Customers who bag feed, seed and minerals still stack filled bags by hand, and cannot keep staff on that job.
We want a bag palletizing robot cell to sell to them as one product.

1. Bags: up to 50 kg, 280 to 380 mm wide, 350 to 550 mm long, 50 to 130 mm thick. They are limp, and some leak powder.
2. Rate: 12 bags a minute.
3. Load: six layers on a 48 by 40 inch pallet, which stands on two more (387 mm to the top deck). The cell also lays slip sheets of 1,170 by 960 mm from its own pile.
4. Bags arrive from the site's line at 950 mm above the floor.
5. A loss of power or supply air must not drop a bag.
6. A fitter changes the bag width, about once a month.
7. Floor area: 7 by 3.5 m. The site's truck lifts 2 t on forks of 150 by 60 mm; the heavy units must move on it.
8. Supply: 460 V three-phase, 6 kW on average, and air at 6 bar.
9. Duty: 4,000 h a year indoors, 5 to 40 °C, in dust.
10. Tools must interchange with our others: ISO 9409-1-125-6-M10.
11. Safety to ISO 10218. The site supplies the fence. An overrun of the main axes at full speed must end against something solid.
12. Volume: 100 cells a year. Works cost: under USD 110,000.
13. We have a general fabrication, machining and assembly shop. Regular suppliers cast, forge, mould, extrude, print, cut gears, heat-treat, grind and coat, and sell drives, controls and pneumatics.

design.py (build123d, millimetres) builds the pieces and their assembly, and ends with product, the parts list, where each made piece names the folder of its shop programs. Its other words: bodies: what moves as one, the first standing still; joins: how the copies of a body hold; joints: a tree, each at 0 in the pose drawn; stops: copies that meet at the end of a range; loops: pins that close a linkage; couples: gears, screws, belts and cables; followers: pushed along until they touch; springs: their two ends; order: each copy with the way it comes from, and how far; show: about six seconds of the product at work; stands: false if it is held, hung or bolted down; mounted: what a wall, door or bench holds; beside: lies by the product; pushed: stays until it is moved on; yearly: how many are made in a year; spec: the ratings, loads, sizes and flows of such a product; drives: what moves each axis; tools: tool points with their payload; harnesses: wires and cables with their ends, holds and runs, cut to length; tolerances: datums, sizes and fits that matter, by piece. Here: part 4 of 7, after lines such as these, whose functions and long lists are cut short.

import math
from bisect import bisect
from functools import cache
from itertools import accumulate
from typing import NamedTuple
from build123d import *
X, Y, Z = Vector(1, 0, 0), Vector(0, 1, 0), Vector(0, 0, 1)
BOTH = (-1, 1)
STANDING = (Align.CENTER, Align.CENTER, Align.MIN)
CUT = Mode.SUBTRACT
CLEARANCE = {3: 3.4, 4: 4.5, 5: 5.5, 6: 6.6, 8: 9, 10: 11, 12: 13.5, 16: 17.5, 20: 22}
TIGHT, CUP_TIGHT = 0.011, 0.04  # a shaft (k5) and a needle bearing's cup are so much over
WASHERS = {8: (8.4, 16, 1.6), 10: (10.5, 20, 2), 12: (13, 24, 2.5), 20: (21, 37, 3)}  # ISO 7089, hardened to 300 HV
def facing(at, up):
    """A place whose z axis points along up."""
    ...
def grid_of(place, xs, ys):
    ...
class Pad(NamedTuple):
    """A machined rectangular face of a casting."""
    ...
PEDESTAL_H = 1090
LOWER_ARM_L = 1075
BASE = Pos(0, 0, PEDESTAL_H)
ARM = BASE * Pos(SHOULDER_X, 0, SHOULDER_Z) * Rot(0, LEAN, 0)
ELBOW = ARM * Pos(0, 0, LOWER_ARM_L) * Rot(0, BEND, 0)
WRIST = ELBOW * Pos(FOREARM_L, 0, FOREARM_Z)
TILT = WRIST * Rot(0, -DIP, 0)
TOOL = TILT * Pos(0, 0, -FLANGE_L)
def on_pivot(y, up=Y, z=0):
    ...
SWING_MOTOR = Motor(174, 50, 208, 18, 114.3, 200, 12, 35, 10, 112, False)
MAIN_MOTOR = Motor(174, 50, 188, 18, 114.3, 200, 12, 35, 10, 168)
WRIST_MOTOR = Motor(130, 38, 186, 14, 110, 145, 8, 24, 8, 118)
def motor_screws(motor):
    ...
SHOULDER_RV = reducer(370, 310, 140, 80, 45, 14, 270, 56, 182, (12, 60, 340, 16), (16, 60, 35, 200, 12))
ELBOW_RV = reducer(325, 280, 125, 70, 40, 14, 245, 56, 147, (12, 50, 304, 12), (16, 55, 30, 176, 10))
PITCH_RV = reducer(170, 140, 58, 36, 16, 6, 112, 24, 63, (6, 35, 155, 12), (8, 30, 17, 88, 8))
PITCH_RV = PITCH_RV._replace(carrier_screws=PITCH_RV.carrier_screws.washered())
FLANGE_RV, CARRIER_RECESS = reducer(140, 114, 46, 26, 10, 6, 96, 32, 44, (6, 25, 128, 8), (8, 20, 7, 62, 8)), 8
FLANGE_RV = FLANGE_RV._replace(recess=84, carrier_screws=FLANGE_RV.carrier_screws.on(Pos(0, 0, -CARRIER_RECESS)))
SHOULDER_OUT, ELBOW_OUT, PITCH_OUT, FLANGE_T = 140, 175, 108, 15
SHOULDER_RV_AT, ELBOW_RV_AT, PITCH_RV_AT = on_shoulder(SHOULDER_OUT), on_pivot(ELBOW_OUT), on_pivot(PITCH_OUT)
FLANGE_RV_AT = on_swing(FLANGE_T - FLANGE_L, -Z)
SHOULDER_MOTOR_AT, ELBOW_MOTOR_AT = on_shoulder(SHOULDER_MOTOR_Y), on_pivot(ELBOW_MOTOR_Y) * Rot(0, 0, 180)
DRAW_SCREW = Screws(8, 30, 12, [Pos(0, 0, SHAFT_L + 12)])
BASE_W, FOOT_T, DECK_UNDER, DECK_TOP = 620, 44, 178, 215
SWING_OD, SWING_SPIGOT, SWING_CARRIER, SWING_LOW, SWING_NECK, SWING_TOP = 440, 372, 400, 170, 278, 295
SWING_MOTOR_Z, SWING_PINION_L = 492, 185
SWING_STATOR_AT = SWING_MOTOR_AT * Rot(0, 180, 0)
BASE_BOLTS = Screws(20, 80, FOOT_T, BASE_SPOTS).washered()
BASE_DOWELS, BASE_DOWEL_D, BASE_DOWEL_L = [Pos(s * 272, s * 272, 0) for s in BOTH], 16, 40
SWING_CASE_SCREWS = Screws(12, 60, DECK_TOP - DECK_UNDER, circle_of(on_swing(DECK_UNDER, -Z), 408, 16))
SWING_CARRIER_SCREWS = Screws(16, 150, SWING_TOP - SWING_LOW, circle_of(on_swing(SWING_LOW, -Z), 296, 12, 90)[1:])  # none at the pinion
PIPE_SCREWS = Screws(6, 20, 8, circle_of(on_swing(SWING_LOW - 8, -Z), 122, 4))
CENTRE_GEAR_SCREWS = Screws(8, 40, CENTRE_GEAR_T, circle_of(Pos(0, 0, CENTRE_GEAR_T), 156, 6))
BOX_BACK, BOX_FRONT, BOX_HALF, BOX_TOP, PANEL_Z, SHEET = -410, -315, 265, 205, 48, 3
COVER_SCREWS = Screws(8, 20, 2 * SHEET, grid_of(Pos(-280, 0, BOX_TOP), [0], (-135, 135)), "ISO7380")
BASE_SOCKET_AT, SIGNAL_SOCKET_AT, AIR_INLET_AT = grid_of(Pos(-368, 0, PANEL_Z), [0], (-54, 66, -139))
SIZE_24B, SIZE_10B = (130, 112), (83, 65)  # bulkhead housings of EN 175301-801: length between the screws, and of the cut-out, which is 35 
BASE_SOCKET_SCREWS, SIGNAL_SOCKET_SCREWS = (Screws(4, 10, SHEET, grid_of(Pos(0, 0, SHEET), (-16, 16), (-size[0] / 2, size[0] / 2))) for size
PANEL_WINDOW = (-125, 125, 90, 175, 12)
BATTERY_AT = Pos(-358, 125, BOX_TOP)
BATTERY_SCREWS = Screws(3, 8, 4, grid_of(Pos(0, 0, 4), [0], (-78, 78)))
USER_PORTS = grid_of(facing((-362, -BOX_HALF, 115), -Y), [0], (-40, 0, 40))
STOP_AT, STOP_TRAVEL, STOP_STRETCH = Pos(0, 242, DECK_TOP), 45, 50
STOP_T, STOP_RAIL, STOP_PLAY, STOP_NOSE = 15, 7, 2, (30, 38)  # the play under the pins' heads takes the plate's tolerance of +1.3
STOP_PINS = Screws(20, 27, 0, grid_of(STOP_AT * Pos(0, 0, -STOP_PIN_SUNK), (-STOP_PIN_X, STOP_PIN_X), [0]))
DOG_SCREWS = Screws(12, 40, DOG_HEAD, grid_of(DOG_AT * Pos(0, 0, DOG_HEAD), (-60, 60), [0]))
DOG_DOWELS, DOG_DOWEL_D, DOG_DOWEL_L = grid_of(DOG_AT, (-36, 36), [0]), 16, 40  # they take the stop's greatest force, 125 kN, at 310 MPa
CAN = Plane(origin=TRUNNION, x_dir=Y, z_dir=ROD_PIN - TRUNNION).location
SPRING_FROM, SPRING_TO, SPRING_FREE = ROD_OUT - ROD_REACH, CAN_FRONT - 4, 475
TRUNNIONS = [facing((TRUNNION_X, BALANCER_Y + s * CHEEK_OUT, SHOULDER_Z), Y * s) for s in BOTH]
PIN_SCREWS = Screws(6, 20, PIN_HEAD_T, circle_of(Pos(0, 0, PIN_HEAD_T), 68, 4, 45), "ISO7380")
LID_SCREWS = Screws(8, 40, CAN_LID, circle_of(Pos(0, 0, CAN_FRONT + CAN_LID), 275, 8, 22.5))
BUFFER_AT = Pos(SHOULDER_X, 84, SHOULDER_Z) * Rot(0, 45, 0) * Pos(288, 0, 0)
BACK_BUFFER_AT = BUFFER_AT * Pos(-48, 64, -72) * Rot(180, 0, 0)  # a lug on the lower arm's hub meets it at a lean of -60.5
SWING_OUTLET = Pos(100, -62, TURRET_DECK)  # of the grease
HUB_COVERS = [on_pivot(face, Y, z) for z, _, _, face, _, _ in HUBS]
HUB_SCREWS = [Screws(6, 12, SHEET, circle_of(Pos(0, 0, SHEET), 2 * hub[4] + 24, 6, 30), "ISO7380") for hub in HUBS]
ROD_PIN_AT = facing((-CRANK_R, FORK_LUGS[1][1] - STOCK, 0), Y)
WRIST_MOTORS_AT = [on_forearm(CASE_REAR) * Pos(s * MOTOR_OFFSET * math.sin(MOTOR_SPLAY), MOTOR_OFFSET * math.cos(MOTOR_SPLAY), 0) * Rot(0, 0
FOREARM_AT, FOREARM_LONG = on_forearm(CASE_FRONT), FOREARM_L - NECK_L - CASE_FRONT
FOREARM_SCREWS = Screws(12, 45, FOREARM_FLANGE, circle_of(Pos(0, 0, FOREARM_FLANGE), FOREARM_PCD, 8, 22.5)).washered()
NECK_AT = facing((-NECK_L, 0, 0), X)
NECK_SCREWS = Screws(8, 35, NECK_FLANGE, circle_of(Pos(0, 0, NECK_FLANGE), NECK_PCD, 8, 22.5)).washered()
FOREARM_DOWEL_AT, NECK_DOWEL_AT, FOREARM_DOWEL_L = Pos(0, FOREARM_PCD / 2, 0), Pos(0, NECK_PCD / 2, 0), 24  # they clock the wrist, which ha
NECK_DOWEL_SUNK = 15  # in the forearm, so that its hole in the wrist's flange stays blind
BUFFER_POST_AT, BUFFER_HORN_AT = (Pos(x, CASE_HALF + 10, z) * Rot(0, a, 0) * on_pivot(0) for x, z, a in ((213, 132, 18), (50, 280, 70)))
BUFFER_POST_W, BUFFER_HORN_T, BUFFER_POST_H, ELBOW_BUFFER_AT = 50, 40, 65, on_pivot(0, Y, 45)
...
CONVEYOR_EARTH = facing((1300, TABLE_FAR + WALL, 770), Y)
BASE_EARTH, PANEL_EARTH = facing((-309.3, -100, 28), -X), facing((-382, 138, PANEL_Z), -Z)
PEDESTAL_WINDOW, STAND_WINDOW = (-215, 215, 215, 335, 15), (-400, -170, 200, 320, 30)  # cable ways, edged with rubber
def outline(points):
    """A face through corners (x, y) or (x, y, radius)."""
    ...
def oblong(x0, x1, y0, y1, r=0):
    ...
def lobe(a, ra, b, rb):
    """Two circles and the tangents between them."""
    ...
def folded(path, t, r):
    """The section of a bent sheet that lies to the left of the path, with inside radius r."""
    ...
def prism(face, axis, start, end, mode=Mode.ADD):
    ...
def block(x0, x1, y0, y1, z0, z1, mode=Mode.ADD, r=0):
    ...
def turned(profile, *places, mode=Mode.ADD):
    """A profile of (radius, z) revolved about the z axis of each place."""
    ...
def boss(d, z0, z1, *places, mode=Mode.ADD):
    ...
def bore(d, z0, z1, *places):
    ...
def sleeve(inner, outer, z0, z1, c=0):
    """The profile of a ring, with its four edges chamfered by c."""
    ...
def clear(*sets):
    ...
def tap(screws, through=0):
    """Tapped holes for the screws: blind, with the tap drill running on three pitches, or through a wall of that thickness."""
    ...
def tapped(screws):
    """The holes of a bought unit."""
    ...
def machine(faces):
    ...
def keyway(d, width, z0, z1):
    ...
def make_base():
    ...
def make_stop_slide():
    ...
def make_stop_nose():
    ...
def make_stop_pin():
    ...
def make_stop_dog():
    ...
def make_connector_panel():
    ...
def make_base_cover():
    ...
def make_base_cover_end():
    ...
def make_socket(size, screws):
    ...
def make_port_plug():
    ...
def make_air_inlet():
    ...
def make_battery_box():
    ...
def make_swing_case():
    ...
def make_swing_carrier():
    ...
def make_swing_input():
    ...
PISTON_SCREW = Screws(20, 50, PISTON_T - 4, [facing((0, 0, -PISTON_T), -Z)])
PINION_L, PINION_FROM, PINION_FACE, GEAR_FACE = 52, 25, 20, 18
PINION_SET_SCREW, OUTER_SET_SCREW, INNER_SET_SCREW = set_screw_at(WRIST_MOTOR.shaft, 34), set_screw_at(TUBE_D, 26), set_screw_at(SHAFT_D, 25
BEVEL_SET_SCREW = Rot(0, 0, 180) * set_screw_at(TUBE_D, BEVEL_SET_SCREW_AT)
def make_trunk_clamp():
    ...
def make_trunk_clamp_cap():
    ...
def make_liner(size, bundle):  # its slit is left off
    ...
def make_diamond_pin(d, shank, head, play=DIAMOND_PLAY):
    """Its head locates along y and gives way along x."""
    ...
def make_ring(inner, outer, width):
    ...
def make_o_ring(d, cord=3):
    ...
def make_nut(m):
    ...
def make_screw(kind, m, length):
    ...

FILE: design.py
def make_cup_cylinder():
    with BuildPart() as cylinder:
        block(-12, 12, -12, 12, -22, 22, r=2)
        boss(22, -150, -22)
        bore(16, -40.1 - CUP_STROKE, -27.9)
        bore(10.1, -151, -100)
        tapped(CUP_SCREWS)
    return cylinder.part


def make_cup_rod():
    with BuildPart() as rod:
        turned([(0, -28), (7.95, -28), (7.95, -40), (5, -40), (5, -175), (9, -175), (9, -195), (5, -195), (5, -205), (0, -205)])
    return rod.part


def make_cup():
    with BuildPart() as cup:
        turned([(4.8, 0), (14, 0), (24, -10, 4), (17, -19), (26, -27, 3), (19, -34), (27, -44), (24, -44), (4.8, -30)])
    return cup.part


def make_valves():
    with BuildPart() as valves:
        block(-68, 68, -35, 35, 0, 10)
        block(-54, 54, -35, 35, 10, 30)
        for x, _ in VALVES.values():
            block(x - 10, x + 10, -33, 33, 30, 58)
        boss(12, 0, FRAME_T + 2, *VALVE_PORTS.values())
        clear(VALVE_SCREWS)
        tapped(VALVE_THREADS)
    return valves.part


TEE_DROP, TEE_HALF, CHECK_VALVE_L = 16, 12, 16


def fitting(threads, d, length):
    """The round body of an air fitting, on its stud."""
    boss(threads.m, -threads.length, 0)
    turned(sleeve(0, d, 0, length, 0.5))


def make_cup_tee():
    with BuildPart() as tee:
        fitting(VALVE_THREADS, 10, TEE_DROP)
        boss(12, -TEE_HALF, TEE_HALF, on_pivot(0, Y, TEE_DROP))
    return tee.part


def make_valve_plug():
    with BuildPart() as plug:
        fitting(VALVE_THREADS, 8, 3)
    return plug.part


def make_check_valve():
    with BuildPart() as valve:
        fitting(REGULATOR_THREADS, 13, CHECK_VALVE_L)
    return valve.part


def make_bleed_valve():
    with BuildPart() as valve:
        fitting(REGULATOR_THREADS, 16, 20)
        boss(10, 20, 25)  # push button
    return valve.part


def make_throttle():
    with BuildPart() as throttle:
        fitting(JAW_THREADS, 17, 21)
        boss(12, -THROTTLE_OUTLET.position.X, 0, THROTTLE_OUTLET)
        boss(8, 21, 30)  # needle with its lock nut
    return throttle.part


def tie_bridge():
    block(-3, 3, -6, 6, 2, TIE_MOUNT_H)
    block(-3, 3, -3.5, 3.5, 2, 4.2, CUT)


def make_saddle():
    with BuildPart() as saddle:
        block(-5, 18, -6, 6, 0, 2, r=1.5)
        tie_bridge()
        clear(SADDLE_SCREW)
    return saddle.part


def make_tool_board():
    with BuildPart() as board:
        block(-BOARD_L / 2, BOARD_L / 2, -BOARD_W / 2, BOARD_W / 2, 0, BOARD_T)
        bore(3.2, 0, BOARD_T, *BOARD_HOLES)
    return board.part


def make_standoff():
    with BuildPart() as standoff:
        turned([(0, -16), (1.5, -16), (1.5, -10), (2.75, -10), (2.75, 0), (1.5, 0), (1.5, -6), (0, -6)])
    return standoff.part


def make_valve_hood():
    with BuildPart() as hood:
        (a, b), low, top = HOOD_X, -UNION_H, HOOD_H - UNION_H
        prism(folded([(a - 26, low), (a, low), (a, top), (b, top), (b, low), (b + 26, low)], HOOD_T, HOOD_T), Y, *HOOD_Y)
        clear(HOOD_SCREWS)
    return hood.part


def make_hood_side():
    with BuildPart() as side:
        (a, b), low, top = HOOD_X, 1 - UNION_H, HOOD_H - UNION_H
        prism(outline([(a, low), (-70, low), (-70, low + 36, 8), (45, low + 36, 8), (45, low), (b, low), (b, top, 3), (a, top, 3)]), Y, 0, HOOD_T)
    return side.part


def footed_unit(length, high):
    """A small bought unit on a foot with two screw holes."""
    block(-length / 2, length / 2, -41, 41, 0, 6, r=4)
    block(-length / 2, length / 2, -27, 27, 6, high, r=4)
    clear(FOOT_SCREWS)


def make_regulator():
    with BuildPart() as regulator:
        footed_unit(40, 45)
        boss(16, 45, 85)
        with Locations(Pos(0, 0, 104) * Rot(0, 40, 0)):
            Box(70, 36, 46)  # gauge
        tapped(REGULATOR_THREADS)
    return regulator.part


def make_sheet_sensor():
    with BuildPart() as sensor:
        footed_unit(56, 46)
        block(-28, -12, 20, 70, 14, 46, r=3)  # its head looks down through the plate's window, between hanger and swing arm
        boss(10, 10, 14, Pos(-20, 60, 0))
    return sensor.part


# ================================================================ pedestal and stand
def box_tube(w, h, wall, length):
    with BuildPart() as tube:
        block(-w / 2, w / 2, -h / 2, h / 2, 0, length, r=2 * wall)
        block(wall - w / 2, w / 2 - wall, wall - h / 2, h / 2 - wall, 0, length, CUT, wall)
    return tube.part


def floor_plate(x0, x1, y0, y1, inset):
    with BuildPart() as plate:
        block(x0, x1, y0, y1, 0, FLOOR_T, r=4)
        bore(18, 0, FLOOR_T, *grid_of(Pos(), (x0 + inset, x1 - inset), (y0 + inset, y1 - inset)))  # floor anchors
    return plate.part


def pocket_notches(y, x0, x1):
    for s in BOTH:
        block(x0, x1, s * y - POCKET_W / 2 - 1, s * y + POCKET_W / 2 + 1, 0, FLOOR_T + POCKET_H + 1, CUT)


def make_pedestal_foot():
    return floor_plate(PED_REAR - PED_TOE, PED_FRONT + PED_TOE, -PED_HALF, PED_HALF, 45)


PED_POCKET_L, STAND_POCKET_L = PED_FRONT - PED_REAR + 2 * PED_TOE, STAND_DEPTH + RIB_DEPTH


def make_pedestal_pocket():
    return box_tube(POCKET_W, POCKET_H, POCKET_WALL, PED_POCKET_L)


def make_pedestal_side():
    with BuildPart() as side:
        bevel = PED_HALF - PED_TOP_HALF - 5
        prism(folded([(bevel - PED_HALF, PEDESTAL_H), (-PED_HALF, PEDESTAL_H - bevel), (-PED_HALF, FLOOR_T)], WALL, 8), X, PED_REAR, PED_FRONT)
        prism(Pos(HATCH_AT.position.X, HATCH_AT.position.Z) * oblong(-240, 240, -70, 70, 20), Y, -PED_HALF - 1, 0, CUT)
        tap(HATCH_SCREWS.on(HATCH_AT), WALL)
    return side.part


def make_pedestal_end():
    with BuildPart() as end:
        half, top = PED_HALF - WALL, PEDESTAL_H - PED_TOP_T
        prism(outline([(-half, FLOOR_T), (half, FLOOR_T), (half, top - 10), (half - 10, top), (10 - half, top), (-half, top - 10)]), X, PED_REAR, PED_REAR + PED_END_T)
        prism(oblong(*PEDESTAL_WINDOW), X, PED_REAR - 1, 0, CUT)
        pocket_notches(PED_POCKET_Y, PED_REAR - 1, 0)
        tap(CROSS_BOLTS, PED_END_T)
        tap(EARTH_SCREW.on(PEDESTAL_EARTH), PED_END_T)
    return end.part


PED_TOP_FACES = [Pad("seat of the base", Pos(), BASE_W + 10, 2 * PED_TOP_HALF + 70, 31.5)]
PED_TOP_TOOLING = [Pos(x, y, PED_TOP_STOCK) for x, y in ((-365, -220), (-365, 220), (365, 0), (365, 220))]


def pedestal_top_blank():
    with BuildPart() as top:
        block(PED_REAR, PED_FRONT, -PED_TOP_HALF, PED_TOP_HALF, -PED_TOP_T, PED_TOP_STOCK)
        block(-404, -322, -165, 165, -PED_TOP_T, PED_TOP_STOCK, CUT, 20)  # cable way
        block(-262, 100, -110, 130, -PED_TOP_T, PED_TOP_STOCK, CUT, 40)  # for the loop of the arm's bundle, and a key to the base's clamp
    return top.part


def make_pedestal_top():
    with BuildPart() as top:
        add(pedestal_top_blank())
        machine(PED_TOP_FACES)
        tap(BASE_BOLTS, PED_TOP_T)
        bore(BASE_DOWEL_D, -PED_TOP_T, 0, *BASE_DOWELS)
        bore(9, -PED_TOP_T - PED_TOP_STOCK, 0, *PED_TOP_TOOLING)
    return top.part


def make_clamp_bar():
    with BuildPart() as bar:
        block(PED_REAR + PED_END_T, PED_FRONT - PED_END_T, -25, 25, -CLAMP_BAR_T, 0)
        tap(clamp_screws(TRUNK_CLAMP), CLAMP_BAR_T)
    return bar.part


def make_edging(window, plate):
    y0, y1, z0, z1, r = window
    grown = lambda k: oblong(y0 - k, y1 + k, z0 - k, z1 + k, r + k)
    with BuildPart() as edging:
        prism(grown(5), X, -1.5, plate + 1.5)
        prism(grown(-2), X, -2, plate + 2, CUT)
        prism(grown(6) - grown(0), X, 0.2, plate - 0.2, CUT)
    return edging.part


def make_hatch():
    with BuildPart() as hatch:
        block(-278, 278, -97, 97, 0, SHEET, r=8)
        clear(HATCH_SCREWS)
    return hatch.part


def make_cable_shelf():
    with BuildPart() as shelf:
        block(-70, 0, -330, 330, 0, WALL)
        tap(clamp_screws(TRUNK_CLAMP).on(SHELF_CLAMP_AT), WALL)
    return shelf.part


def make_link_channel():
    with BuildPart() as channel:
        half = (LINK_TOP - LINK_LOW) / 2
        prism(folded([(45, half), (0, half), (0, -half), (45, -half)], WALL, 8), X, -LINK_L / 2, LINK_L / 2)
        clear(LINK_BOLTS)
    return channel.part


def make_link_plate():
    with BuildPart() as plate:
        half = RIB_Y + RIB_T / 2
        block(PED_REAR - WALL, PED_REAR, STAND_Y - half, STAND_Y + half, LINK_LOW, LINK_TOP)
        clear(CROSS_BOLTS)
    return plate.part


def make_stand_foot():
    return floor_plate(-STAND_DEPTH, RIB_DEPTH, -STAND_HALF, STAND_HALF, 55)


def make_stand_pocket():
    return box_tube(POCKET_W, POCKET_H, POCKET_WALL, STAND_POCKET_L)


def stand_side(s):
    """A side of the stand, with its front edge folded outward for the fence."""
    inner = STAND_HALF - WALL
    path = [(0, s * inner), (-STAND_DEPTH, s * inner), (-STAND_DEPTH, s * (STAND_HALF + 90))]
    prism(folded(path[::-s], WALL, 8), Z, FLOOR_T, STAND_H)
    prism(outline([(-72, STAND_H + 1), (-72, STAND_WAIST, 110), (-600, STAND_WAIST), (-600, STAND_H + 1)]), Y, -800, 800, CUT)
    block(-600, 22 - STAND_DEPTH, -800, 800, 0, 170, CUT)


def make_near_side():
    with BuildPart() as side:
        stand_side(-1)
        clear(CURTAIN_SCREWS.on(*CURTAINS_AT), AIR_UNIT_SCREWS.on(AIR_UNIT_AT))
        r = CLEARANCE[CURTAIN_SCREWS.m] / 2
        for place in CURTAINS_AT:
            extrude(place * CURTAIN_SCREWS.places[1] * oblong(-r, r, -CURTAIN_SLOT / 2, CURTAIN_SLOT / 2, r), WALL, dir=-Y, mode=CUT)
        bore(14, -10, 1, *(facing((x, -STAND_HALF, z), -Y) for x, z in ((-246, 1540), (-284, 1126), (-130, 1126))))
        tap(CURTAIN_GUARD_SCREWS, WALL)
        bore(30, -20, 1, AIR_UNIT_AT * Pos(AIR_OUTLET), AIR_UNIT_AT * Pos(AIR_SWITCH), *(place * Pos(CURTAIN_SOCKET) for place in CURTAINS_AT))
    return side.part


def make_far_side():
    with BuildPart() as side:
        stand_side(1)
        for d, x, z in ((14, -425, 1213), (14, -349, 1213), (25, -348, 812), (25, -319, 835), (25, -65, 835), (25, -28, 835), (25, -28, 872),
                        *((9, -225 + 38 * k, 890) for k in range(5))):
            bore(d, -10, 1, facing((x, STAND_HALF, z), Y))
        for x in (-440, -380):
            for z in (270, 1033):
                prism(oblong(x - 18, x + 18, z - 6, z + 6, 6), Y, STAND_HALF - 10, STAND_HALF + 1, CUT)
    return side.part


def make_stand_back():
    with BuildPart() as back:
        prism(folded([(0, FLOOR_T), (0, STAND_H), (-72, STAND_H)], WALL, 8), Y, WALL - STAND_HALF, STAND_HALF - WALL)
        pocket_notches(STAND_POCKET_Y, -10, 1)
        bore(CABINET_HOLE, -WALL, 0, *CABINET_BOLTS.on(CABINET_AT).places)
        clear(CONTROLLER_BOLTS.on(CONTROLLER_AT))
        prism(oblong(*STAND_WINDOW), X, -10, 1, CUT)
        tap(EARTH_SCREW.on(STAND_EARTH), WALL)
    return back.part


def make_stand_rib():
    with BuildPart() as rib:
        prism(outline([(0, FLOOR_T), (RIB_DEPTH, FLOOR_T), (RIB_DEPTH, RIB_H, 10), (0, RIB_H, 10)]), Y, -RIB_T / 2, RIB_T / 2)
        prism(oblong(24, RIB_DEPTH - 24, RIB_H - 72, RIB_H - 16, 8), Y, -RIB_T, RIB_T, CUT)  # lifting eye
        tap(LINK_BOLTS.on(LINKS[0]).within(STAND * Pos(0, RIB_Y, 0)), RIB_T)
    return rib.part


def make_cabinet():
    with BuildPart() as cabinet:
        a, b = CABINET_W / 2, CABINET_H / 2
        block(-a, a, -b, b, 0, CABINET_D, r=4)
        block(2 - a, a - 2, 2 - b, b - 2, 14, CABINET_D - 2, CUT)
        block(45 - a, a - 45, 55 - b, b - 55, 100, CABINET_D, CUT)
        tapped(CABINET_BOLTS)
    return cabinet.part


def make_cabinet_door():
    with BuildPart() as door:
        block(2, CABINET_W / 2 - 22, 32 - CABINET_H / 2, CABINET_H / 2 - 32, 0, 24, r=4)
        block(4, CABINET_W / 2 - 24, 34 - CABINET_H / 2, CABINET_H / 2 - 34, 0, 22, CUT)
    return door.part


def make_cabinet_handle():
    with BuildPart() as handle:
        boss(34, 0, 26)
        block(-14, 14, -16, 85, 26, 40, r=8)
    return handle.part


def make_controller():
    with BuildPart() as controller:
        block(-CONTROLLER_W / 2, CONTROLLER_W / 2, -CONTROLLER_H / 2, CONTROLLER_H / 2, 0, CONTROLLER_D, r=5)
        tapped(CONTROLLER_BOLTS)
    return controller.part


def make_controller_door():
    with BuildPart() as door:
        block(-CONTROLLER_W / 2, CONTROLLER_W / 2, -CONTROLLER_H / 2, CONTROLLER_H / 2, 0, 15, r=5)
    return door.part


def make_controller_panel():
    """The switch panel with its breaker handle, the vents, and the pendant on its hook."""
    with BuildPart() as panel:
        block(-270, 280, -220, -95, 0, 5, r=6)
        block(170, 270, -200, -105, 5, 50, r=20)
        block(-200, 10, -110, 110, 0, 60, r=25)
        block(-170, -30, 100, 290, 0, 50, r=20)
        for x0, x1, low in ((120, 240, 95), (-285, -215, -20)):
            block(x0, x1, -100, low, 0, 4)
    return panel.part


def make_stop_button():
    with BuildPart() as button:
        turned([(0, 0), (14, 0), (14, 16), (22, 16), (22, 32, 8), (0, 32)])
    return button.part


def make_light_curtain():
    with BuildPart() as bar:
        prism(oblong(-19, 19, 0, 40, 6), Y, -CURTAIN_L / 2, CURTAIN_L / 2)
        block(-11, 11, 25 - CURTAIN_L / 2, CURTAIN_L / 2 - 190, 37, 41, CUT)
        tapped(CURTAIN_SCREWS)
    return bar.part


def make_curtain_window():
    with BuildPart() as window:
        block(-11, 11, 25 - CURTAIN_L / 2, CURTAIN_L / 2 - 190, 37, 40)
    return window.part


def make_curtain_guard():
    with BuildPart() as guard:
        prism(folded([(-293, -STAND_HALF), (-328, -STAND_HALF), (-328, -STAND_HALF - 44), (-388, -STAND_HALF - 44)], SHEET, SHEET), Z, 745, 830)
        clear(CURTAIN_GUARD_SCREWS)
    return guard.part


def make_sight_dome():
    with BuildPart() as dome:
        turned([(0, 0), (20, 0), (18, 32, 12), (5, 40), (5, 68), (11, 72, 3), (11, 90, 8), (0, 90)])
    return dome.part


def air_module(x):
    return facing((x, 0, 48), Y)


def make_air_unit():
    """Shut-off valve, filter regulator and lubricator in a row."""
    with BuildPart() as unit:
        block(-60, 60, -22, 22, 0, 25)
        block(-150, 120, -24, 24, 24, 72, r=6)
        turned([(0, -85), (9, -85), (9, -30), (30, -26), (30, 30), (0, 30)], air_module(-85))
        turned([(0, -145), (12, -145), (14, -128), (30, -120, 10), (32, 55), (0, 55)], air_module(0))
        turned([(0, -290), (26, -290, 6), (26, -150), (36, -145), (36, 50), (0, 50)], air_module(85))
        turned(sleeve(0, 44, 70, 98, 3))  # gauge
        tapped(AIR_UNIT_SCREWS)
    return unit.part


def make_knob(d, high):
    with BuildPart() as knob:
        turned([(0, 0), (d / 2, 0), (d / 2 - 2, high, 5), (0, high)])
    return knob.part


def make_post_foot():
    return floor_plate(-126, 126, -130, 130, 30)


def make_post():
    return box_tube(POST_W, POST_W, SHEET, POST_H - FLOOR_T)


def make_post_bracket():
    with BuildPart() as bracket:
        prism(folded([(130, -52), (130, 0), (-130, 0), (-130, -52)], SHEET, SHEET), Y, -182, 182)
        clear(POST_BOX_SCREWS)
    return bracket.part


def make_operator_box():
    with BuildPart() as box:
        block(-112, 112, -130, 130, 0, 145, r=6)
        block(-116, 116, -134, 134, 145, 165, r=8)
        tapped(POST_BOX_SCREWS)
    return box.part


# ================================================================ sheet stand and load
def make_rack_leg():
    with BuildPart() as leg:
        prism(folded([(0, LEG_W), (0, 0), (LEG_W, 0)], LEG_T, 6), Z, WALL, RACK_H)
        clear(LEG_BOLTS)
    return leg.part


def make_rack_foot():
    with BuildPart() as foot:
        prism(outline([(0, 0), (25, 0), (25, -50, 8), (150, -50, 8), (150, 25), (25, 25), (25, 150), (-50, 150, 8), (-50, 25, 8), (0, 25)]), Z, 0, WALL)
        bore(14, 0, WALL, Pos(88, -26, 0), Pos(-26, 88, 0))
    return foot.part


def make_rack_deck():
    with BuildPart() as deck:
        half, low = RACK_Y - LEG_T, RACK_DECK - 66
        prism(folded([(half, low), (half, RACK_DECK), (-half, RACK_DECK), (-half, low)], 4, 4), X, 12 - RACK_X, RACK_X - 12)
        clear(LEG_BOLTS.on(*RACK_LEGS))
    return deck.part


def make_rack_rail():
    with BuildPart() as rail:
        x, top = RACK_X - LEG_T, RACK_DECK - 4
        prism(folded([(x, RACK_DECK - 66), (x, top), (x - 45, top)], 4, 4), Y, 15 - RACK_Y, RACK_Y - 15)
        clear(LEG_BOLTS.on(*RACK_LEGS))
    return rail.part


def make_sheet_stop():
    with BuildPart() as stop:
        prism(oblong(-50, 50, 0, 330, 5), X, 0, 10)
    return stop.part


def make_slip_sheets():
    with BuildPart() as pile:
        block(10 - RACK_X, RACK_X - 10, 10 - RACK_Y, RACK_Y - 10, 0, 290)
        block(RACK_X - 165, RACK_X, -RACK_Y, RACK_Y, 0, 290, CUT)
    return pile.part


def make_pallet_stop():
    with BuildPart() as stop:
        prism(folded([(0, 70), (0, 0), (85, 0)], LEG_T, 6), Y, -500, 500)
        bore(14, 0, LEG_T, Pos(55, -440, 0), Pos(55, 440, 0))
    return stop.part


def make_pallet():
    with BuildPart() as pallet:
        a, b, board = PALLET_L / 2, PALLET_W / 2, 18
        for y in (19 - b, 0, b - 19):
            block(-a, a, y - 19, y + 19, board, PALLET_H - board)
        for s in BOTH:
            prism(oblong(s * 335 - 125, s * 335 + 125, -20, 52, 18), Y, -b, b, CUT)
        for x, wide in ((70 - a, 140), (a - 70, 140), *((k * 165, 95) for k in range(-2, 3))):
            block(x - wide / 2, x + wide / 2, -b, b, PALLET_H - board, PALLET_H)
        for x, wide in ((70 - a, 140), (a - 70, 140), *((k * 150, 95) for k in range(-1, 2))):
            block(x - wide / 2, x + wide / 2, -b, b, 0, board)
    return pallet.part


@cache
def make_bag(size):
    with BuildPart() as bag:
        Box(size[0] - 2, size[1] - 2, BAG_H, align=STANDING)
        fillet(bag.edges(), 42)
    return bag.part


def bags(size):
    """Where the bags of one lie are in the load: in each layer two rows of three and two rows of two, which change places."""
    other, count = (LONG_BAG, 3) if size == WIDE_BAG else (WIDE_BAG, 2)
    return [(s * (size[0] / 2 + (other[0] if layer % 2 == count % 2 else 0)), (k - (count - 1) / 2) * size[1], 3 * PALLET_H + layer * BAG_H)
            for layer in range(LAYERS) for s in BOTH for k in range(count)]


# ================================================================ conveyors
def make_comb_frame():
    with BuildPart() as frame:
        prism(oblong(TABLE_FROM, TABLE_TO, TABLE_LOW, ROLLER_Z + 16), Y, TABLE_NEAR - WALL, TABLE_NEAR)
        for roller in ROLLERS_AT[1:]:  # notches for the tines
            x = roller.position.X - TINE_PITCH / 2
            prism(oblong(x - 20, x + 20, ROLLER_Z - 70, ROLLER_TOP + 30, 19), Y, TABLE_NEAR - 10, TABLE_NEAR + 1, CUT)
        clear(ROLLER_SCREWS.on(*ROLLERS_AT))
    return frame.part


def make_guard_frame():
    with BuildPart() as frame:
        prism(folded([(TABLE_FAR + WALL, TABLE_LOW), (TABLE_FAR + WALL, GUARD_TOP), (TABLE_FAR - 115, GUARD_TOP)], WALL, 8), X, TABLE_FROM, TABLE_TO)
        clear(ROLLER_SCREWS.on(*ROLLERS_AT))
        tap(FOOT_SCREWS.on(*PHOTOCELLS_AT), WALL)
        tap(EARTH_SCREW.on(CONVEYOR_EARTH), WALL)
    return frame.part


def make_end_stop():
    with BuildPart() as stop:
        prism(outline([(TABLE_NEAR - WALL, TABLE_LOW), (TABLE_FAR + WALL, TABLE_LOW), (TABLE_FAR + WALL, 850), (400, 850, 10), (400, 1075, 20),
                       (-10, 1075, 20), (-10, 850, 10), (TABLE_NEAR - WALL, 850)]), X, TABLE_FROM - WALL, TABLE_FROM)
    return stop.part


def make_table_beam():
    return box_tube(LEG_TUBE, LEG_TUBE, SHEET, ROLLER_L)


def make_belt_beam():
    return box_tube(LEG_TUBE, LEG_TUBE, SHEET, BELT_W)


def make_leg_brace():
    return box_tube(POST_W, POST_W, SHEET, BELT_W - 2 * LEG_TUBE)


def make_conveyor_leg():
    return box_tube(LEG_TUBE, LEG_TUBE, SHEET, TABLE_LOW - FLOOR_T)


def make_conveyor_foot():
    return floor_plate(-85, 85, -85, 85, 24)


def make_roller_axle(motor=0):
    with BuildPart() as axle:
        boss(17, 0, ROLLER_L)
        boss(40, 20, 32)
        boss(40, ROLLER_L - 32 - motor, ROLLER_L - 20)
        tapped(ROLLER_SCREWS)
    return axle.part


SLEEVE_L = 590


def make_roller(gap=4):
    with BuildPart() as roller:
        r = ROLLER_D / 2
        turned([(8.6, 4), (r - 4, 4), (r, 10), (r, 25), (r - 3, 25), (r - 3, 25 + SLEEVE_L), (r, 25 + SLEEVE_L), (r, ROLLER_L - gap), (8.6, ROLLER_L - gap)])
        bore(40.1, 19.9, ROLLER_L - 19.9)
        with Locations(*((0, 0, z) for z in GROOVES)):
            Torus(GROOVE_R + 1, ROUND_BELT_D / 2 + 1, mode=CUT)
    return roller.part


def make_round_belt():
    with BuildPart() as belt:
        path = oblong(-GROOVE_R, TINE_PITCH + GROOVE_R, -GROOVE_R, GROOVE_R, GROOVE_R).outer_wire()
        with BuildSketch(Plane(origin=path @ 0, z_dir=path % 0)):
            Circle(ROUND_BELT_D / 2)
        sweep(path=path)
    return belt.part


def belt_frame(y):
    prism(outline([(TABLE_TO, TABLE_LOW), (TABLE_TO + 130, TABLE_LOW, 20), (TABLE_TO + 180, BELT_LOW, 20), (BELT_LEG_X - 130, BELT_LOW), (BELT_LEG_X - 40, BELT_LOW - 110), (BELT_LEG_X + 40, BELT_LOW - 110),
                   (BELT_LEG_X + 130, BELT_LOW), (BELT_TO - 60, BELT_LOW, 20), (BELT_TO, DRUM_Z - 40, 20), (BELT_TO, ROLLER_TOP - 8, 20), (TABLE_TO, ROLLER_TOP - 8)]), Y, y, y + BELT_WALL)
    for x, (back, forth) in zip(DRUM_XS, ((0, 0), TAKE_UP)):  # the drums lift out of open slots
        prism(Pos(x, DRUM_Z) * oblong(back - 17, forth + 17, -17, 80, 17), Y, y, y + BELT_WALL, CUT)
    bar = NIP_BARS[1].position
    for x, z, half, r in (*((DRUM_XS[1] + s * DRUM_BEARING_SPAN / 2, DRUM_Z, 5.5, 5.5) for s in BOTH), (bar.X, bar.Z, 14.5, 4.5)):
        prism(Pos(x, z) * oblong(TAKE_UP[0] - half, TAKE_UP[1] + half, -r, r, r), Y, y, y + BELT_WALL, CUT)
    clear(NIP_SCREWS.on(NIP_BARS[0]))
    for screws in (DRUM_BEARING_SCREWS.on(*HEAD_BEARINGS), GUIDE_SCREWS.on(*GUIDE_POSTS), BRIDGE_SCREWS, FRAME_PLATE_SCREWS, GEARMOTOR_SCREWS.on(GEARMOTOR_AT), FOOT_SCREWS.on(STOP_BOX_AT)):
        tap(screws, BELT_WALL)


def make_belt_frame():
    with BuildPart() as frame:
        belt_frame(BELT_FAR)
    return frame.part


def make_jack_lug():
    with BuildPart() as lug:
        prism(outline([(-15, SHEET), (15, SHEET), (15, 22, 5), (-15, 22, 5)]), X, JACK_LUG_X, JACK_LUG_X + JACK_LUG_T)
        tap(JACK_SCREW, JACK_LUG_T)
    return lug.part


def frame_plate(face):
    with BuildPart() as plate:
        prism(face, Y, BELT_FAR + BELT_WALL, BELT_FAR + BELT_WALL + SHEET)
        clear(FRAME_PLATE_SCREWS)
    return plate.part


def make_take_up_plate():
    return frame_plate(oblong(3150, 3348, 818, DRUM_Z + 17, 6))


def make_drum_guard():
    return frame_plate(outline([(2140, 802, 6), (2228, 802, 6), (2228, 975, 6), (2015, 975, 6), (2015, 944, 6), (2140, 944, 3)]))


def make_belt_bed():
    with BuildPart() as bed:
        top = ROLLER_TOP - BELT_T
        prism(folded([(BELT_FAR, top - 50), (BELT_FAR, top), (TABLE_NEAR, top), (TABLE_NEAR, top - 50)], SHEET, SHEET), X, DRUM_XS[0] + 95, DRUM_XS[1] - 65)
    return bed.part


def make_nip_bar():
    with BuildPart() as bar:
        Box(NIP_BAR_W, NIP_BAR_T, BELT_W, align=STANDING)
        tap(NIP_SCREWS)
    return bar.part


def make_stop_box():
    with BuildPart() as box:
        footed_unit(68, 56)
    return box.part


def make_drum_key():
    with BuildPart() as key:
        prism(oblong(-4, 4, BELT_W / 2 + 74, BELT_W / 2 + 130, 4), X, 8.5, 15.5)
    return key.part


def make_drum(drive):
    with BuildPart() as drum:
        half = BELT_W / 2
        boss(DRUM_D, 22 - half, half - 22)
        boss(30, -half - BELT_WALL - 4, half + BELT_WALL + 4)
        boss(25 + TIGHT, -half - 49, half + (139 if drive else 49))
        if drive:
            add(make_drum_key(), mode=CUT)
    return drum.part


def make_belt():
    with BuildPart() as belt:
        for r, mode in ((DRUM_D / 2 + BELT_T, Mode.ADD), (DRUM_D / 2, CUT)):
            prism(oblong(DRUM_XS[0] - r, DRUM_XS[1] + r, DRUM_Z - r, DRUM_Z + r, r), Y, TABLE_NEAR + 25, BELT_FAR - 25, mode)
    return belt.part


def make_drum_bearing():
    with BuildPart() as housing:
        for s in BOTH:
            prism(lobe((0, 0), 34, (s * DRUM_BEARING_SPAN / 2, 0), (DRUM_BEARING_L - DRUM_BEARING_SPAN) / 2), Z, 0, 14)
        turned([(0, 0), (33, 0), (30, 36, 6), (0, 36)])
        bore(32, 0, 36)
        bore(44.1, 3.9, 32.1)
        clear(DRUM_BEARING_SCREWS)
    return housing.part

def make_gearmotor():
    """A hollow-shaft worm gearmotor with its torque arm."""
    with BuildPart() as unit:
        block(-60, 90, -65, 60, 50, 135, r=12)
        turned(sleeve(0, 110, 0, 95, 6), facing((45, -65, 95), -Y))
        block(-20, 110, -215, -160, 35, 155, r=8)
        block(-40, 40, 55, 95, 0, 70)
        block(-40, 40, 95, 138, 0, 10)
        bore(36, 49, 136)
        bore(45.1, 57.9, 128.1)
        clear(GEARMOTOR_SCREWS)
    return unit.part


def make_gearmotor_shaft():
    with BuildPart() as shaft:
        turned(sleeve(25, 45, 58, 128))
        keyway(25, 8, 58, 128)
    return shaft.part


def make_guide_bracket():
    with BuildPart() as bracket:
        prism(outline([(0, 790), (14, 790), (14, 885), (55, 900, 10), (55, GUIDE_Z + 22, 8), (15, GUIDE_Z + 22, 8), (0, 935)]), X, -28, 28)
        for s in BOTH:
            prism(outline([(14, 792), (55, 900), (14, 900)]), X, s * 23 - 5, s * 23 + 5)
        turned([(0, 0), (8, 0), (8, 25), (20, 32), (20, 44), (0, 44)], Pos(0, 35, GUIDE_Z + 22))
        bore(GUIDE_ROD_D, -10, 60, on_pivot(0, Y, GUIDE_Z))
        clear(GUIDE_SCREWS)
    return bracket.part


def make_guide_rod():
    with BuildPart() as rod:
        boss(GUIDE_ROD_D, 0, GUIDE_ROD_L)
    return rod.part


def make_rod_pad():
    with BuildPart() as pad:
        block(-15, 15, -32, 32, 0, ROD_PAD_T, r=5)
        tap(RAIL_SCREWS, ROD_PAD_T)
    return pad.part


def make_guide_rail():
    with BuildPart() as rail:
        prism(folded([(GUIDE_GAP + 28, GUIDE_Z + 42), (GUIDE_GAP, GUIDE_Z + 42), (GUIDE_GAP, GUIDE_Z - 55)], SHEET, SHEET), X, -GUIDE_L / 2, GUIDE_L / 2)
        clear(RAIL_SCREWS.on(*ROD_PADS[:2]).within(GUIDE_SIDES[0]))
    return rail.part


def make_bridge():
    with BuildPart() as bridge:
        (near, _), (far, _) = BELT_SIDES
        prism(folded([(near, BRIDGE_LOW), (near, BRIDGE_TOP), (BRIDGE_FAR, BRIDGE_TOP), (BRIDGE_FAR, 1005), (far, 945), (far, BRIDGE_LOW)], SHEET, SHEET), X, BRIDGE_X - BRIDGE_L / 2, BRIDGE_X + BRIDGE_L / 2)
        clear(BRIDGE_SCREWS)
    return bridge.part


def make_bridge_rib():
    with BuildPart() as rib:
        front = BRIDGE_X - BRIDGE_L / 2 + 20
        prism(outline([(-20, BRIDGE_TOP + SHEET), (590, BRIDGE_TOP + SHEET), (590, BRIDGE_TOP + 22, 4), (-20, BRIDGE_TOP + 22, 4)]), X, front, front + WALL)
    return rib.part


def make_tie_mount():
    with BuildPart() as mount:
        block(-14, 14, -14, 14, 0, 2, r=2)
        tie_bridge()
    return mount.part


def make_floor_duct():
    with BuildPart() as duct:
        side = [(DUCT_W / 2, DUCT_H), (DUCT_W / 2 + DUCT_H, 0), (DUCT_W / 2 + DUCT_H + 36, 0)]
        prism(folded([(-y, z) for y, z in side[::-1]] + side, SHEET, SHEET), X, 0, DUCT_L)
        bore(CLEARANCE[8], 0, SHEET, *grid_of(Pos(), (40, DUCT_L - 40), [s * (side[-1][0] - 16) for s in BOTH]))  # for floor anchors
    return duct.part


def make_photocell():
    with BuildPart() as cell:
        footed_unit(26, 52)
        boss(16, -2, 2, Pos(-13, 0, 38) * Rot(0, -90 - PHOTOCELL_DIP, 0))  # lens
    return cell.part


# ================================================================ assembly
SCREWED = {  # each set of screws in its place, and the body that carries it
    "Base bolt": (BASE_BOLTS.on(BASE), "cell"),
    "Swing case screw": (SWING_CASE_SCREWS.on(BASE), "cell"),
    "Base cover screw": (COVER_SCREWS.on(BASE), "cell"),
    "Base socket screw": (BASE_SOCKET_SCREWS.on(BASE * BASE_SOCKET_AT), "cell"),
    "Signal socket screw": (SIGNAL_SOCKET_SCREWS.on(BASE * SIGNAL_SOCKET_AT), "cell"),
    "Battery box screw": (BATTERY_SCREWS.on(BASE * BATTERY_AT), "cell"),
    "Base clamp screw": (clamp_screws(TRUNK_CLAMP).on(BASE * BASE_CLAMP_AT), "cell"),
    "Axis clamp screw": (clamp_screws(TRUNK_CLAMP).on(AXIS_CLAMP_AT), "cell"),
    "Dog screw": (DOG_SCREWS.on(BASE), "turret"),
    "Swing draw screw": (DRAW_SCREW.on(SWING_ROTOR * FLIP), "swing rotor"),
    "Swing carrier screw": (SWING_CARRIER_SCREWS.on(BASE), "turret"),
    "Pipe screw": (PIPE_SCREWS.on(BASE), "turret"),
    "Centre gear screw": (CENTRE_GEAR_SCREWS.on(CENTRE_GEAR), "centre gear"),
    "Swing motor screw": (motor_screws(SWING_MOTOR).on(BASE * SWING_STATOR_AT), "turret"),
    "Shoulder motor screw": (motor_screws(MAIN_MOTOR).on(BASE * SHOULDER_MOTOR_AT), "turret"),
    "Shoulder case screw": (SHOULDER_RV.case_screws.on(BASE * SHOULDER_RV_AT), "turret"),
    "Shoulder draw screw": (DRAW_SCREW.on(BASE * SHOULDER_MOTOR_AT), "shoulder rotor"),
    "Trunnion screw": (PIN_SCREWS.on(*TRUNNIONS).on(BASE), "turret"),
    "Turret clamp screw": (clamp_screws(TRUNK_CLAMP).on(BASE * TURRET_CLAMP_AT), "turret"),
    "Balancer lid screw": (LID_SCREWS.on(CAN), "balancer"),
    "Piston screw": (PISTON_SCREW.on(CAN * Pos(0, 0, SPRING_FROM)), "balancer rod"),
    "Shoulder carrier screw": (SHOULDER_RV.carrier_screws.on(ARM * on_pivot(SHOULDER_OUT)), "lower arm"),
    "Elbow carrier screw": (ELBOW_RV.carrier_screws.on(ARM * on_pivot(ELBOW_OUT, Y, LOWER_ARM_L)), "lower arm"),
    "Rod pin screw": (PIN_SCREWS.on(ARM * ROD_PIN_AT), "lower arm"),
    "Shoulder cover screw": (HUB_SCREWS[0].on(ARM * HUB_COVERS[0]), "lower arm"),
    "Elbow cover screw": (HUB_SCREWS[1].on(ARM * HUB_COVERS[1]), "lower arm"),
    "Elbow case screw": (ELBOW_RV.case_screws.on(ELBOW * ELBOW_RV_AT), "forearm"),
    "Elbow motor screw": (motor_screws(MAIN_MOTOR).on(ELBOW * ELBOW_MOTOR_AT), "forearm"),
    "Elbow draw screw": (DRAW_SCREW.on(ELBOW * ELBOW_MOTOR_AT), "elbow rotor"),
    "Wrist motor screw": (motor_screws(WRIST_MOTOR).on(*WRIST_MOTORS_AT).on(ELBOW), "forearm"),
    "Harness plate screw": (HARNESS_PLATE_SCREWS.on(ELBOW), "forearm"),
    "Buffer post screw": (BUFFER_POST_SCREWS.on(ELBOW * BUFFER_POST_AT), "forearm"),
    "Buffer horn screw": (BUFFER_HORN_SCREWS.on(ELBOW * BUFFER_HORN_AT), "forearm"),
    "Elbow clamp screw": (clamp_screws(BRANCH_CLAMP).on(ELBOW * ELBOW_CLAMP_AT), "forearm"),
    "Forearm screw": (FOREARM_SCREWS.on(ELBOW * FOREARM_AT), "forearm"),
    "Forearm clamp screw": (clamp_screws(TOOL_CLAMP).on(*FOREARM_CLAMP_PADS).on(ELBOW * FOREARM_AT), "forearm"),
    "Neck screw": (NECK_SCREWS.on(WRIST * NECK_AT), "forearm"),
    "Pitch case screw": (PITCH_RV.case_screws.on(WRIST * PITCH_RV_AT), "forearm"),
    "Pitch carrier screw": (PITCH_RV.carrier_screws.on(TILT * PITCH_RV_AT), "wrist"),
    "Pitch plate screw": (PITCH_PLATE_SCREWS.on(TILT), "wrist"),
    "Gear screw": (GEAR_SCREW.on(CROSS_SHAFT, LOWER_SHAFT), "cross shaft", "lower shaft"),
    "Wrist cover screw": (WRIST_COVER_SCREWS.on(TILT * WRIST_COVER_AT), "wrist"),
    "Wrist clamp screw": (clamp_screws(TOOL_CLAMP).on(TILT * WRIST_CLAMP_AT), "wrist"),
    "Flange case screw": (FLANGE_RV.case_screws.on(TILT * FLANGE_RV_AT), "wrist"),
    "Union screw": (TORQUE_SCREW.on(TOOL), "wrist"),
    "Flange carrier screw": (FLANGE_RV.carrier_screws.on(TILT * FLANGE_RV_AT), "gripper"),
    "Union bolt": (UNION_BOLTS.on(TOOL), "gripper"),
    "Tool screw": (TOOL_SCREWS.on(TOOL), "gripper"),
    "Gripper end screw": (END_SCREWS.on(*HALVES).on(TOOL), "gripper"),
    "Pivot plate screw": (PIVOT_SCREWS.on(*PIVOT_PLATES).on(TOOL), "gripper"),
    "Guard screw": (GUARD_SCREWS.on(*HALVES).on(TOOL), "gripper"),
    "Hanger screw": (HANGER_SCREWS.on(*HALVES).on(TOOL), "gripper"),
    "Lug screw": (LUG_SCREWS.on(*HALVES).on(TOOL), "gripper"),
    "Side plate screw": (SIDE_PLATE_SCREWS.on(*HALVES).on(TOOL), "gripper"),
    "Press cylinder screw": (PRESS_CYLINDER_SCREWS.on(TOOL), "gripper"),
    "Valve screw": (VALVE_SCREWS.on(TOOL * VALVES_AT), "gripper"),
    "Board screw": (BOARD_SCREWS.on(TOOL * BOARD_AT), "gripper"),
    "Hood screw": (HOOD_SCREWS.on(TOOL), "gripper"),
    "Regulator screw": (FOOT_SCREWS.on(TOOL * REGULATOR_AT, TOOL * SENSOR_AT), "gripper"),
    "Saddle screw": (SADDLE_SCREW.on(*SADDLES.values()).on(TOOL), "gripper"),
    "Press plate screw": (PRESS_PLATE_SCREWS.on(TOOL * PRESS_AT), "press"),
    "Tine screw": (TINE_SCREWS.on(*JAWS), "far jaw", "near jaw"),
    "Bar screw": (BAR_SCREWS.on(*JAWS), "far jaw", "near jaw"),
    "Strip screw": (STRIP_SCREWS.on(*CUP_STRIPS), "far jaw", "near jaw"),
    "Cup cylinder screw": (CUP_SCREWS.on(*CUP_CYLINDERS), "far jaw", "near jaw"),
    "Shelf clamp screw": (clamp_screws(TRUNK_CLAMP).on(SHELF_AT * SHELF_CLAMP_AT), "cell"),
    "Link bolt": (LINK_BOLTS.on(*LINKS), "cell"),
    "Link plate bolt": (CROSS_BOLTS, "cell"),
    "Hatch screw": (HATCH_SCREWS.on(HATCH_AT).on(*PEDESTAL_HALVES), "cell"),
    "Cabinet bolt": (CABINET_BOLTS.on(STAND * CABINET_AT), "cell"),
    "Controller bolt": (CONTROLLER_BOLTS.on(STAND * CONTROLLER_AT), "cell"),
    "Curtain screw": (CURTAIN_SCREWS.on(*CURTAINS_AT).on(STAND), "cell"),
    "Curtain guard screw": (CURTAIN_GUARD_SCREWS.on(STAND), "cell"),
    "Air unit screw": (AIR_UNIT_SCREWS.on(STAND * AIR_UNIT_AT), "cell"),
    "Operator box screw": (POST_BOX_SCREWS.on(POST * POST_BOX_AT), "cell"),
    "Leg bolt": (LEG_BOLTS.on(*RACK_LEGS).on(RACK), "cell"),
    "Roller screw": (ROLLER_SCREWS.on(*ROLLERS_AT), "cell"),
    "Photocell screw": (FOOT_SCREWS._replace(length=12).on(*PHOTOCELLS_AT), "cell"),
    "Drum bearing screw": (DRUM_BEARING_SCREWS.on(*HEAD_BEARINGS), "cell"),
    "Tail bolt": (TAIL_BOLTS.on(*TAIL_BEARINGS), "cell"),
    "Jack screw": (JACK_SCREW.on(*TAIL_BEARINGS), "cell"),
    "Earth screw": (EARTH_SCREW.on(STAND * STAND_EARTH, PEDESTAL_EARTH, CONVEYOR_EARTH, BASE * BASE_EARTH, BASE * PANEL_EARTH), "cell"),
    "Gearmotor screw": (GEARMOTOR_SCREWS.on(GEARMOTOR_AT), "cell"),
    "Guide screw": (GUIDE_SCREWS.on(*GUIDE_POSTS), "cell"),
    "Bridge screw": (BRIDGE_SCREWS, "cell"),
    "Frame plate screw": (FRAME_PLATE_SCREWS, "cell"),
    "Rail screw": (RAIL_SCREWS.on(*ROD_PADS), "cell"),
    "Nip bar screw": (NIP_SCREWS.on(*NIP_BARS), "cell"),
    "Stop box screw": (FOOT_SCREWS.on(STOP_BOX_AT), "cell"),
}
WASHERED = {name: f"{name.rsplit(maxsplit=1)[0]} washer" for name in ("Base bolt", "Forearm screw", "Neck screw", "Pitch carrier screw", "Pitch plate screw", "Union bolt", "Tool screw")}


def placed(piece, *places):
    return [place * piece for place in places]


def screwed(name):
    screws = SCREWED[name][0]
    return placed(make_screw(screws.kind, screws.m, screws.length), *screws.places)


def washers(name):
    screws = SCREWED[name][0]
    return placed(make_ring(*WASHERS[screws.m]), *(place * up(-WASHERS[screws.m][2]) for place in screws.places))


def up(z):
    return Pos(0, 0, z)


def spigot_ring(place, rv):
    d, z = rv.o_ring
    return place * up(z) * make_o_ring(d)


MAIN_MOTORS = [BASE * SHOULDER_MOTOR_AT, ELBOW * ELBOW_MOTOR_AT]
WRIST_MOTORS = [ELBOW * place for place in WRIST_MOTORS_AT]
SWING_STATOR, SWING_PINION = BASE * SWING_STATOR_AT, SWING_ROTOR * up(-8 - SWING_PINION_L)
MOTOR_PINIONS = [PITCH_ROTOR * up(PINION_FROM + PINION_L) * FLIP, FLANGE_ROTOR * up(PINION_FROM)]
SET_SCREWS = [APEX * BEVEL_SET_SCREW, *(pinion * PINION_SET_SCREW for pinion in MOTOR_PINIONS), OUTER_SHAFT * OUTER_SET_SCREW, INNER_SHAFT * INNER_SET_SCREW]
CROSS_SHAFTS = [CROSS_SHAFT, LOWER_SHAFT]
FOREARM_DOWELS = [place * Rot(0, 0, 90) for place in (ELBOW * FOREARM_AT * FOREARM_DOWEL_AT, WRIST * NECK_AT * NECK_DOWEL_AT * up(FOREARM_DOWEL_L / 2 - NECK_DOWEL_SUNK))]
TUBE_BEARINGS = [ELBOW * FOREARM_AT * up(-10), APEX * up(TUBE_BEARING_AT)]
CROSS_BEARINGS = [shaft * up(CROSS_SEAT + z) for shaft in CROSS_SHAFTS for z in (0, CROSS_BEARING_W + GEAR_SPACER_L)]
KEYS = [shaft * Pos(d / 2, 0, z) for shaft, d, heights in ((OUTER_SHAFT, TUBE_D, TUBE_KEYS), (INNER_SHAFT, SHAFT_D, SHAFT_KEYS),
                                                          *((shaft * up(CROSS_FROM), SHAFT_D, CROSS_KEYS) for shaft in CROSS_SHAFTS)) for z in heights]
TRUNK_CLAMPS = [BASE * BASE_CLAMP_AT, BASE * TURRET_CLAMP_AT, SHELF_AT * SHELF_CLAMP_AT, AXIS_CLAMP_AT]
TOOL_CLAMPS = [*(ELBOW * FOREARM_AT * pad for pad in FOREARM_CLAMP_PADS), TILT * WRIST_CLAMP_AT]
CLEVIS_PINS, FORK_PINS = ([place * facing((0, 0, z), X) for place in JAW_CYLINDERS] for z in (0, JAW_CYLINDER_L))
BUFFERS = [BASE * BUFFER_AT, BASE * BACK_BUFFER_AT, *(ELBOW * place * ELBOW_BUFFER_AT for place in (BUFFER_POST_AT, BUFFER_HORN_AT))]
GREASE_PLUGS = [frame * port for frame, ports in ((WRIST, WRIST_PORTS), (ELBOW, CASE_PORTS), (TILT, CHEEK_PORTS + MITRE_PORTS), (BASE, [SWING_OUTLET])) for port in ports]
OPERATOR_BUTTONS = [POST * POST_BOX_AT * facing((112, y, 85), X) for y in (-70, 10, 70)]  # stop, start and reset
GRIPPER_HALVES = [TOOL * half for half in HALVES]
CABINET_FRONT, CONTROLLER_FRONT = STAND * CABINET_AT * up(CABINET_D), STAND * CONTROLLER_AT * up(CONTROLLER_D)
AIR_UNIT = STAND * AIR_UNIT_AT
POCKET_Z = FLOOR_T + POCKET_H / 2

if __name__ == "__main__":
    assembly = Compound(children=[
        make_pedestal_foot(),  # Pedestal foot-1
        *placed(make_pedestal_pocket(), *(facing((PED_REAR - PED_TOE, s * PED_POCKET_Y, POCKET_Z), X) for s in BOTH)),  # Pedestal pocket
        *placed(make_pedestal_end(), *PEDESTAL_HALVES),  # Pedestal end
        *placed(make_edging(PEDESTAL_WINDOW, PED_END_T), *(half * Pos(PED_REAR, 0, 0) for half in PEDESTAL_HALVES)),  # Pedestal edging
        *placed(make_pedestal_side(), *PEDESTAL_HALVES),  # Pedestal side
        BASE * make_pedestal_top(),  # Pedestal top-1
        BASE * BASE_DOWELS[0] * up(-BASE_DOWEL_L / 2) * make_ring(0, BASE_DOWEL_D, BASE_DOWEL_L),  # Base dowel-1
        BASE * BASE_DOWELS[1] * Rot(0, 0, 45) * make_diamond_pin(BASE_DOWEL_D, BASE_DOWEL_L / 2, BASE_DOWEL_L / 2),  # Base diamond pin-1
        AXIS_CLAMP_AT * make_clamp_bar(),  # Clamp bar-1
        *placed(make_hatch(), *(half * HATCH_AT for half in PEDESTAL_HALVES)),  # Hatch
        SHELF_AT * make_cable_shelf(),  # Cable shelf-1
        make_link_plate(),  # Link plate-1
        *placed(make_link_channel(), *LINKS),  # Link channel
        BASE * make_base(),  # Base-1

        BASE * STOP_AT * up(0.1) * make_stop_slide(),  # Stop slide-1
        BASE * STOP_AT * up(STOP_T + 0.1) * make_stop_nose(),  # Stop nose-1
        *placed(make_stop_pin(), *STOP_PINS.on(BASE).places),  # Stop pin
        BASE * make_stop_dog(),  # Stop dog-1
        *placed(make_ring(0, DOG_DOWEL_D + TIGHT, DOG_DOWEL_L), *(BASE * place * up(-DOG_DOWEL_L / 2) for place in DOG_DOWELS)),  # Dog dowel
        BASE * make_connector_panel(),  # Connector panel-1
        BASE * Pos(BOX_FRONT - SHEET, 0, 0) * make_edging(PANEL_WINDOW, SHEET),  # Panel edging-1
        BASE * make_base_cover(),  # Base cover-1
        *placed(make_base_cover_end(), BASE * Pos(0, -BOX_HALF, 0), BASE * Pos(0, BOX_HALF - SHEET, 0)),  # Base cover end
        *placed(make_port_plug(), *(BASE * port * turn for turn in (Pos(), up(-2 * BOX_HALF) * FLIP) for port in USER_PORTS)),  # Port plug
        BASE * BASE_SOCKET_AT * make_socket(SIZE_24B, BASE_SOCKET_SCREWS),  # Base socket-1
        BASE * SIGNAL_SOCKET_AT * make_socket(SIZE_10B, SIGNAL_SOCKET_SCREWS),  # Signal socket-1
        BASE * AIR_INLET_AT * make_air_inlet(),  # Air inlet-1
        BASE * AIR_INLET_AT * up(SHEET) * make_nut(16),  # Air inlet nut-1
        BASE * BATTERY_AT * make_battery_box(),  # Battery box-1
        *placed(make_trunk_clamp(), *TRUNK_CLAMPS),  # Trunk clamp
        *placed(make_trunk_clamp_cap(), *TRUNK_CLAMPS),  # Trunk clamp cap
        *placed(make_liner(TRUNK_CLAMP, TRUNK_BUNDLE), *TRUNK_CLAMPS),  # Trunk liner
        BASE * make_swing_case(),  # Swing reducer case-1
        BASE * make_swing_carrier(),  # Swing reducer carrier-1
        CENTRE_GEAR * make_swing_input(),  # Swing reducer input-1
        BASE * up(SWING_TOP - 1.2) * make_o_ring(385),  # Swing O-ring-1
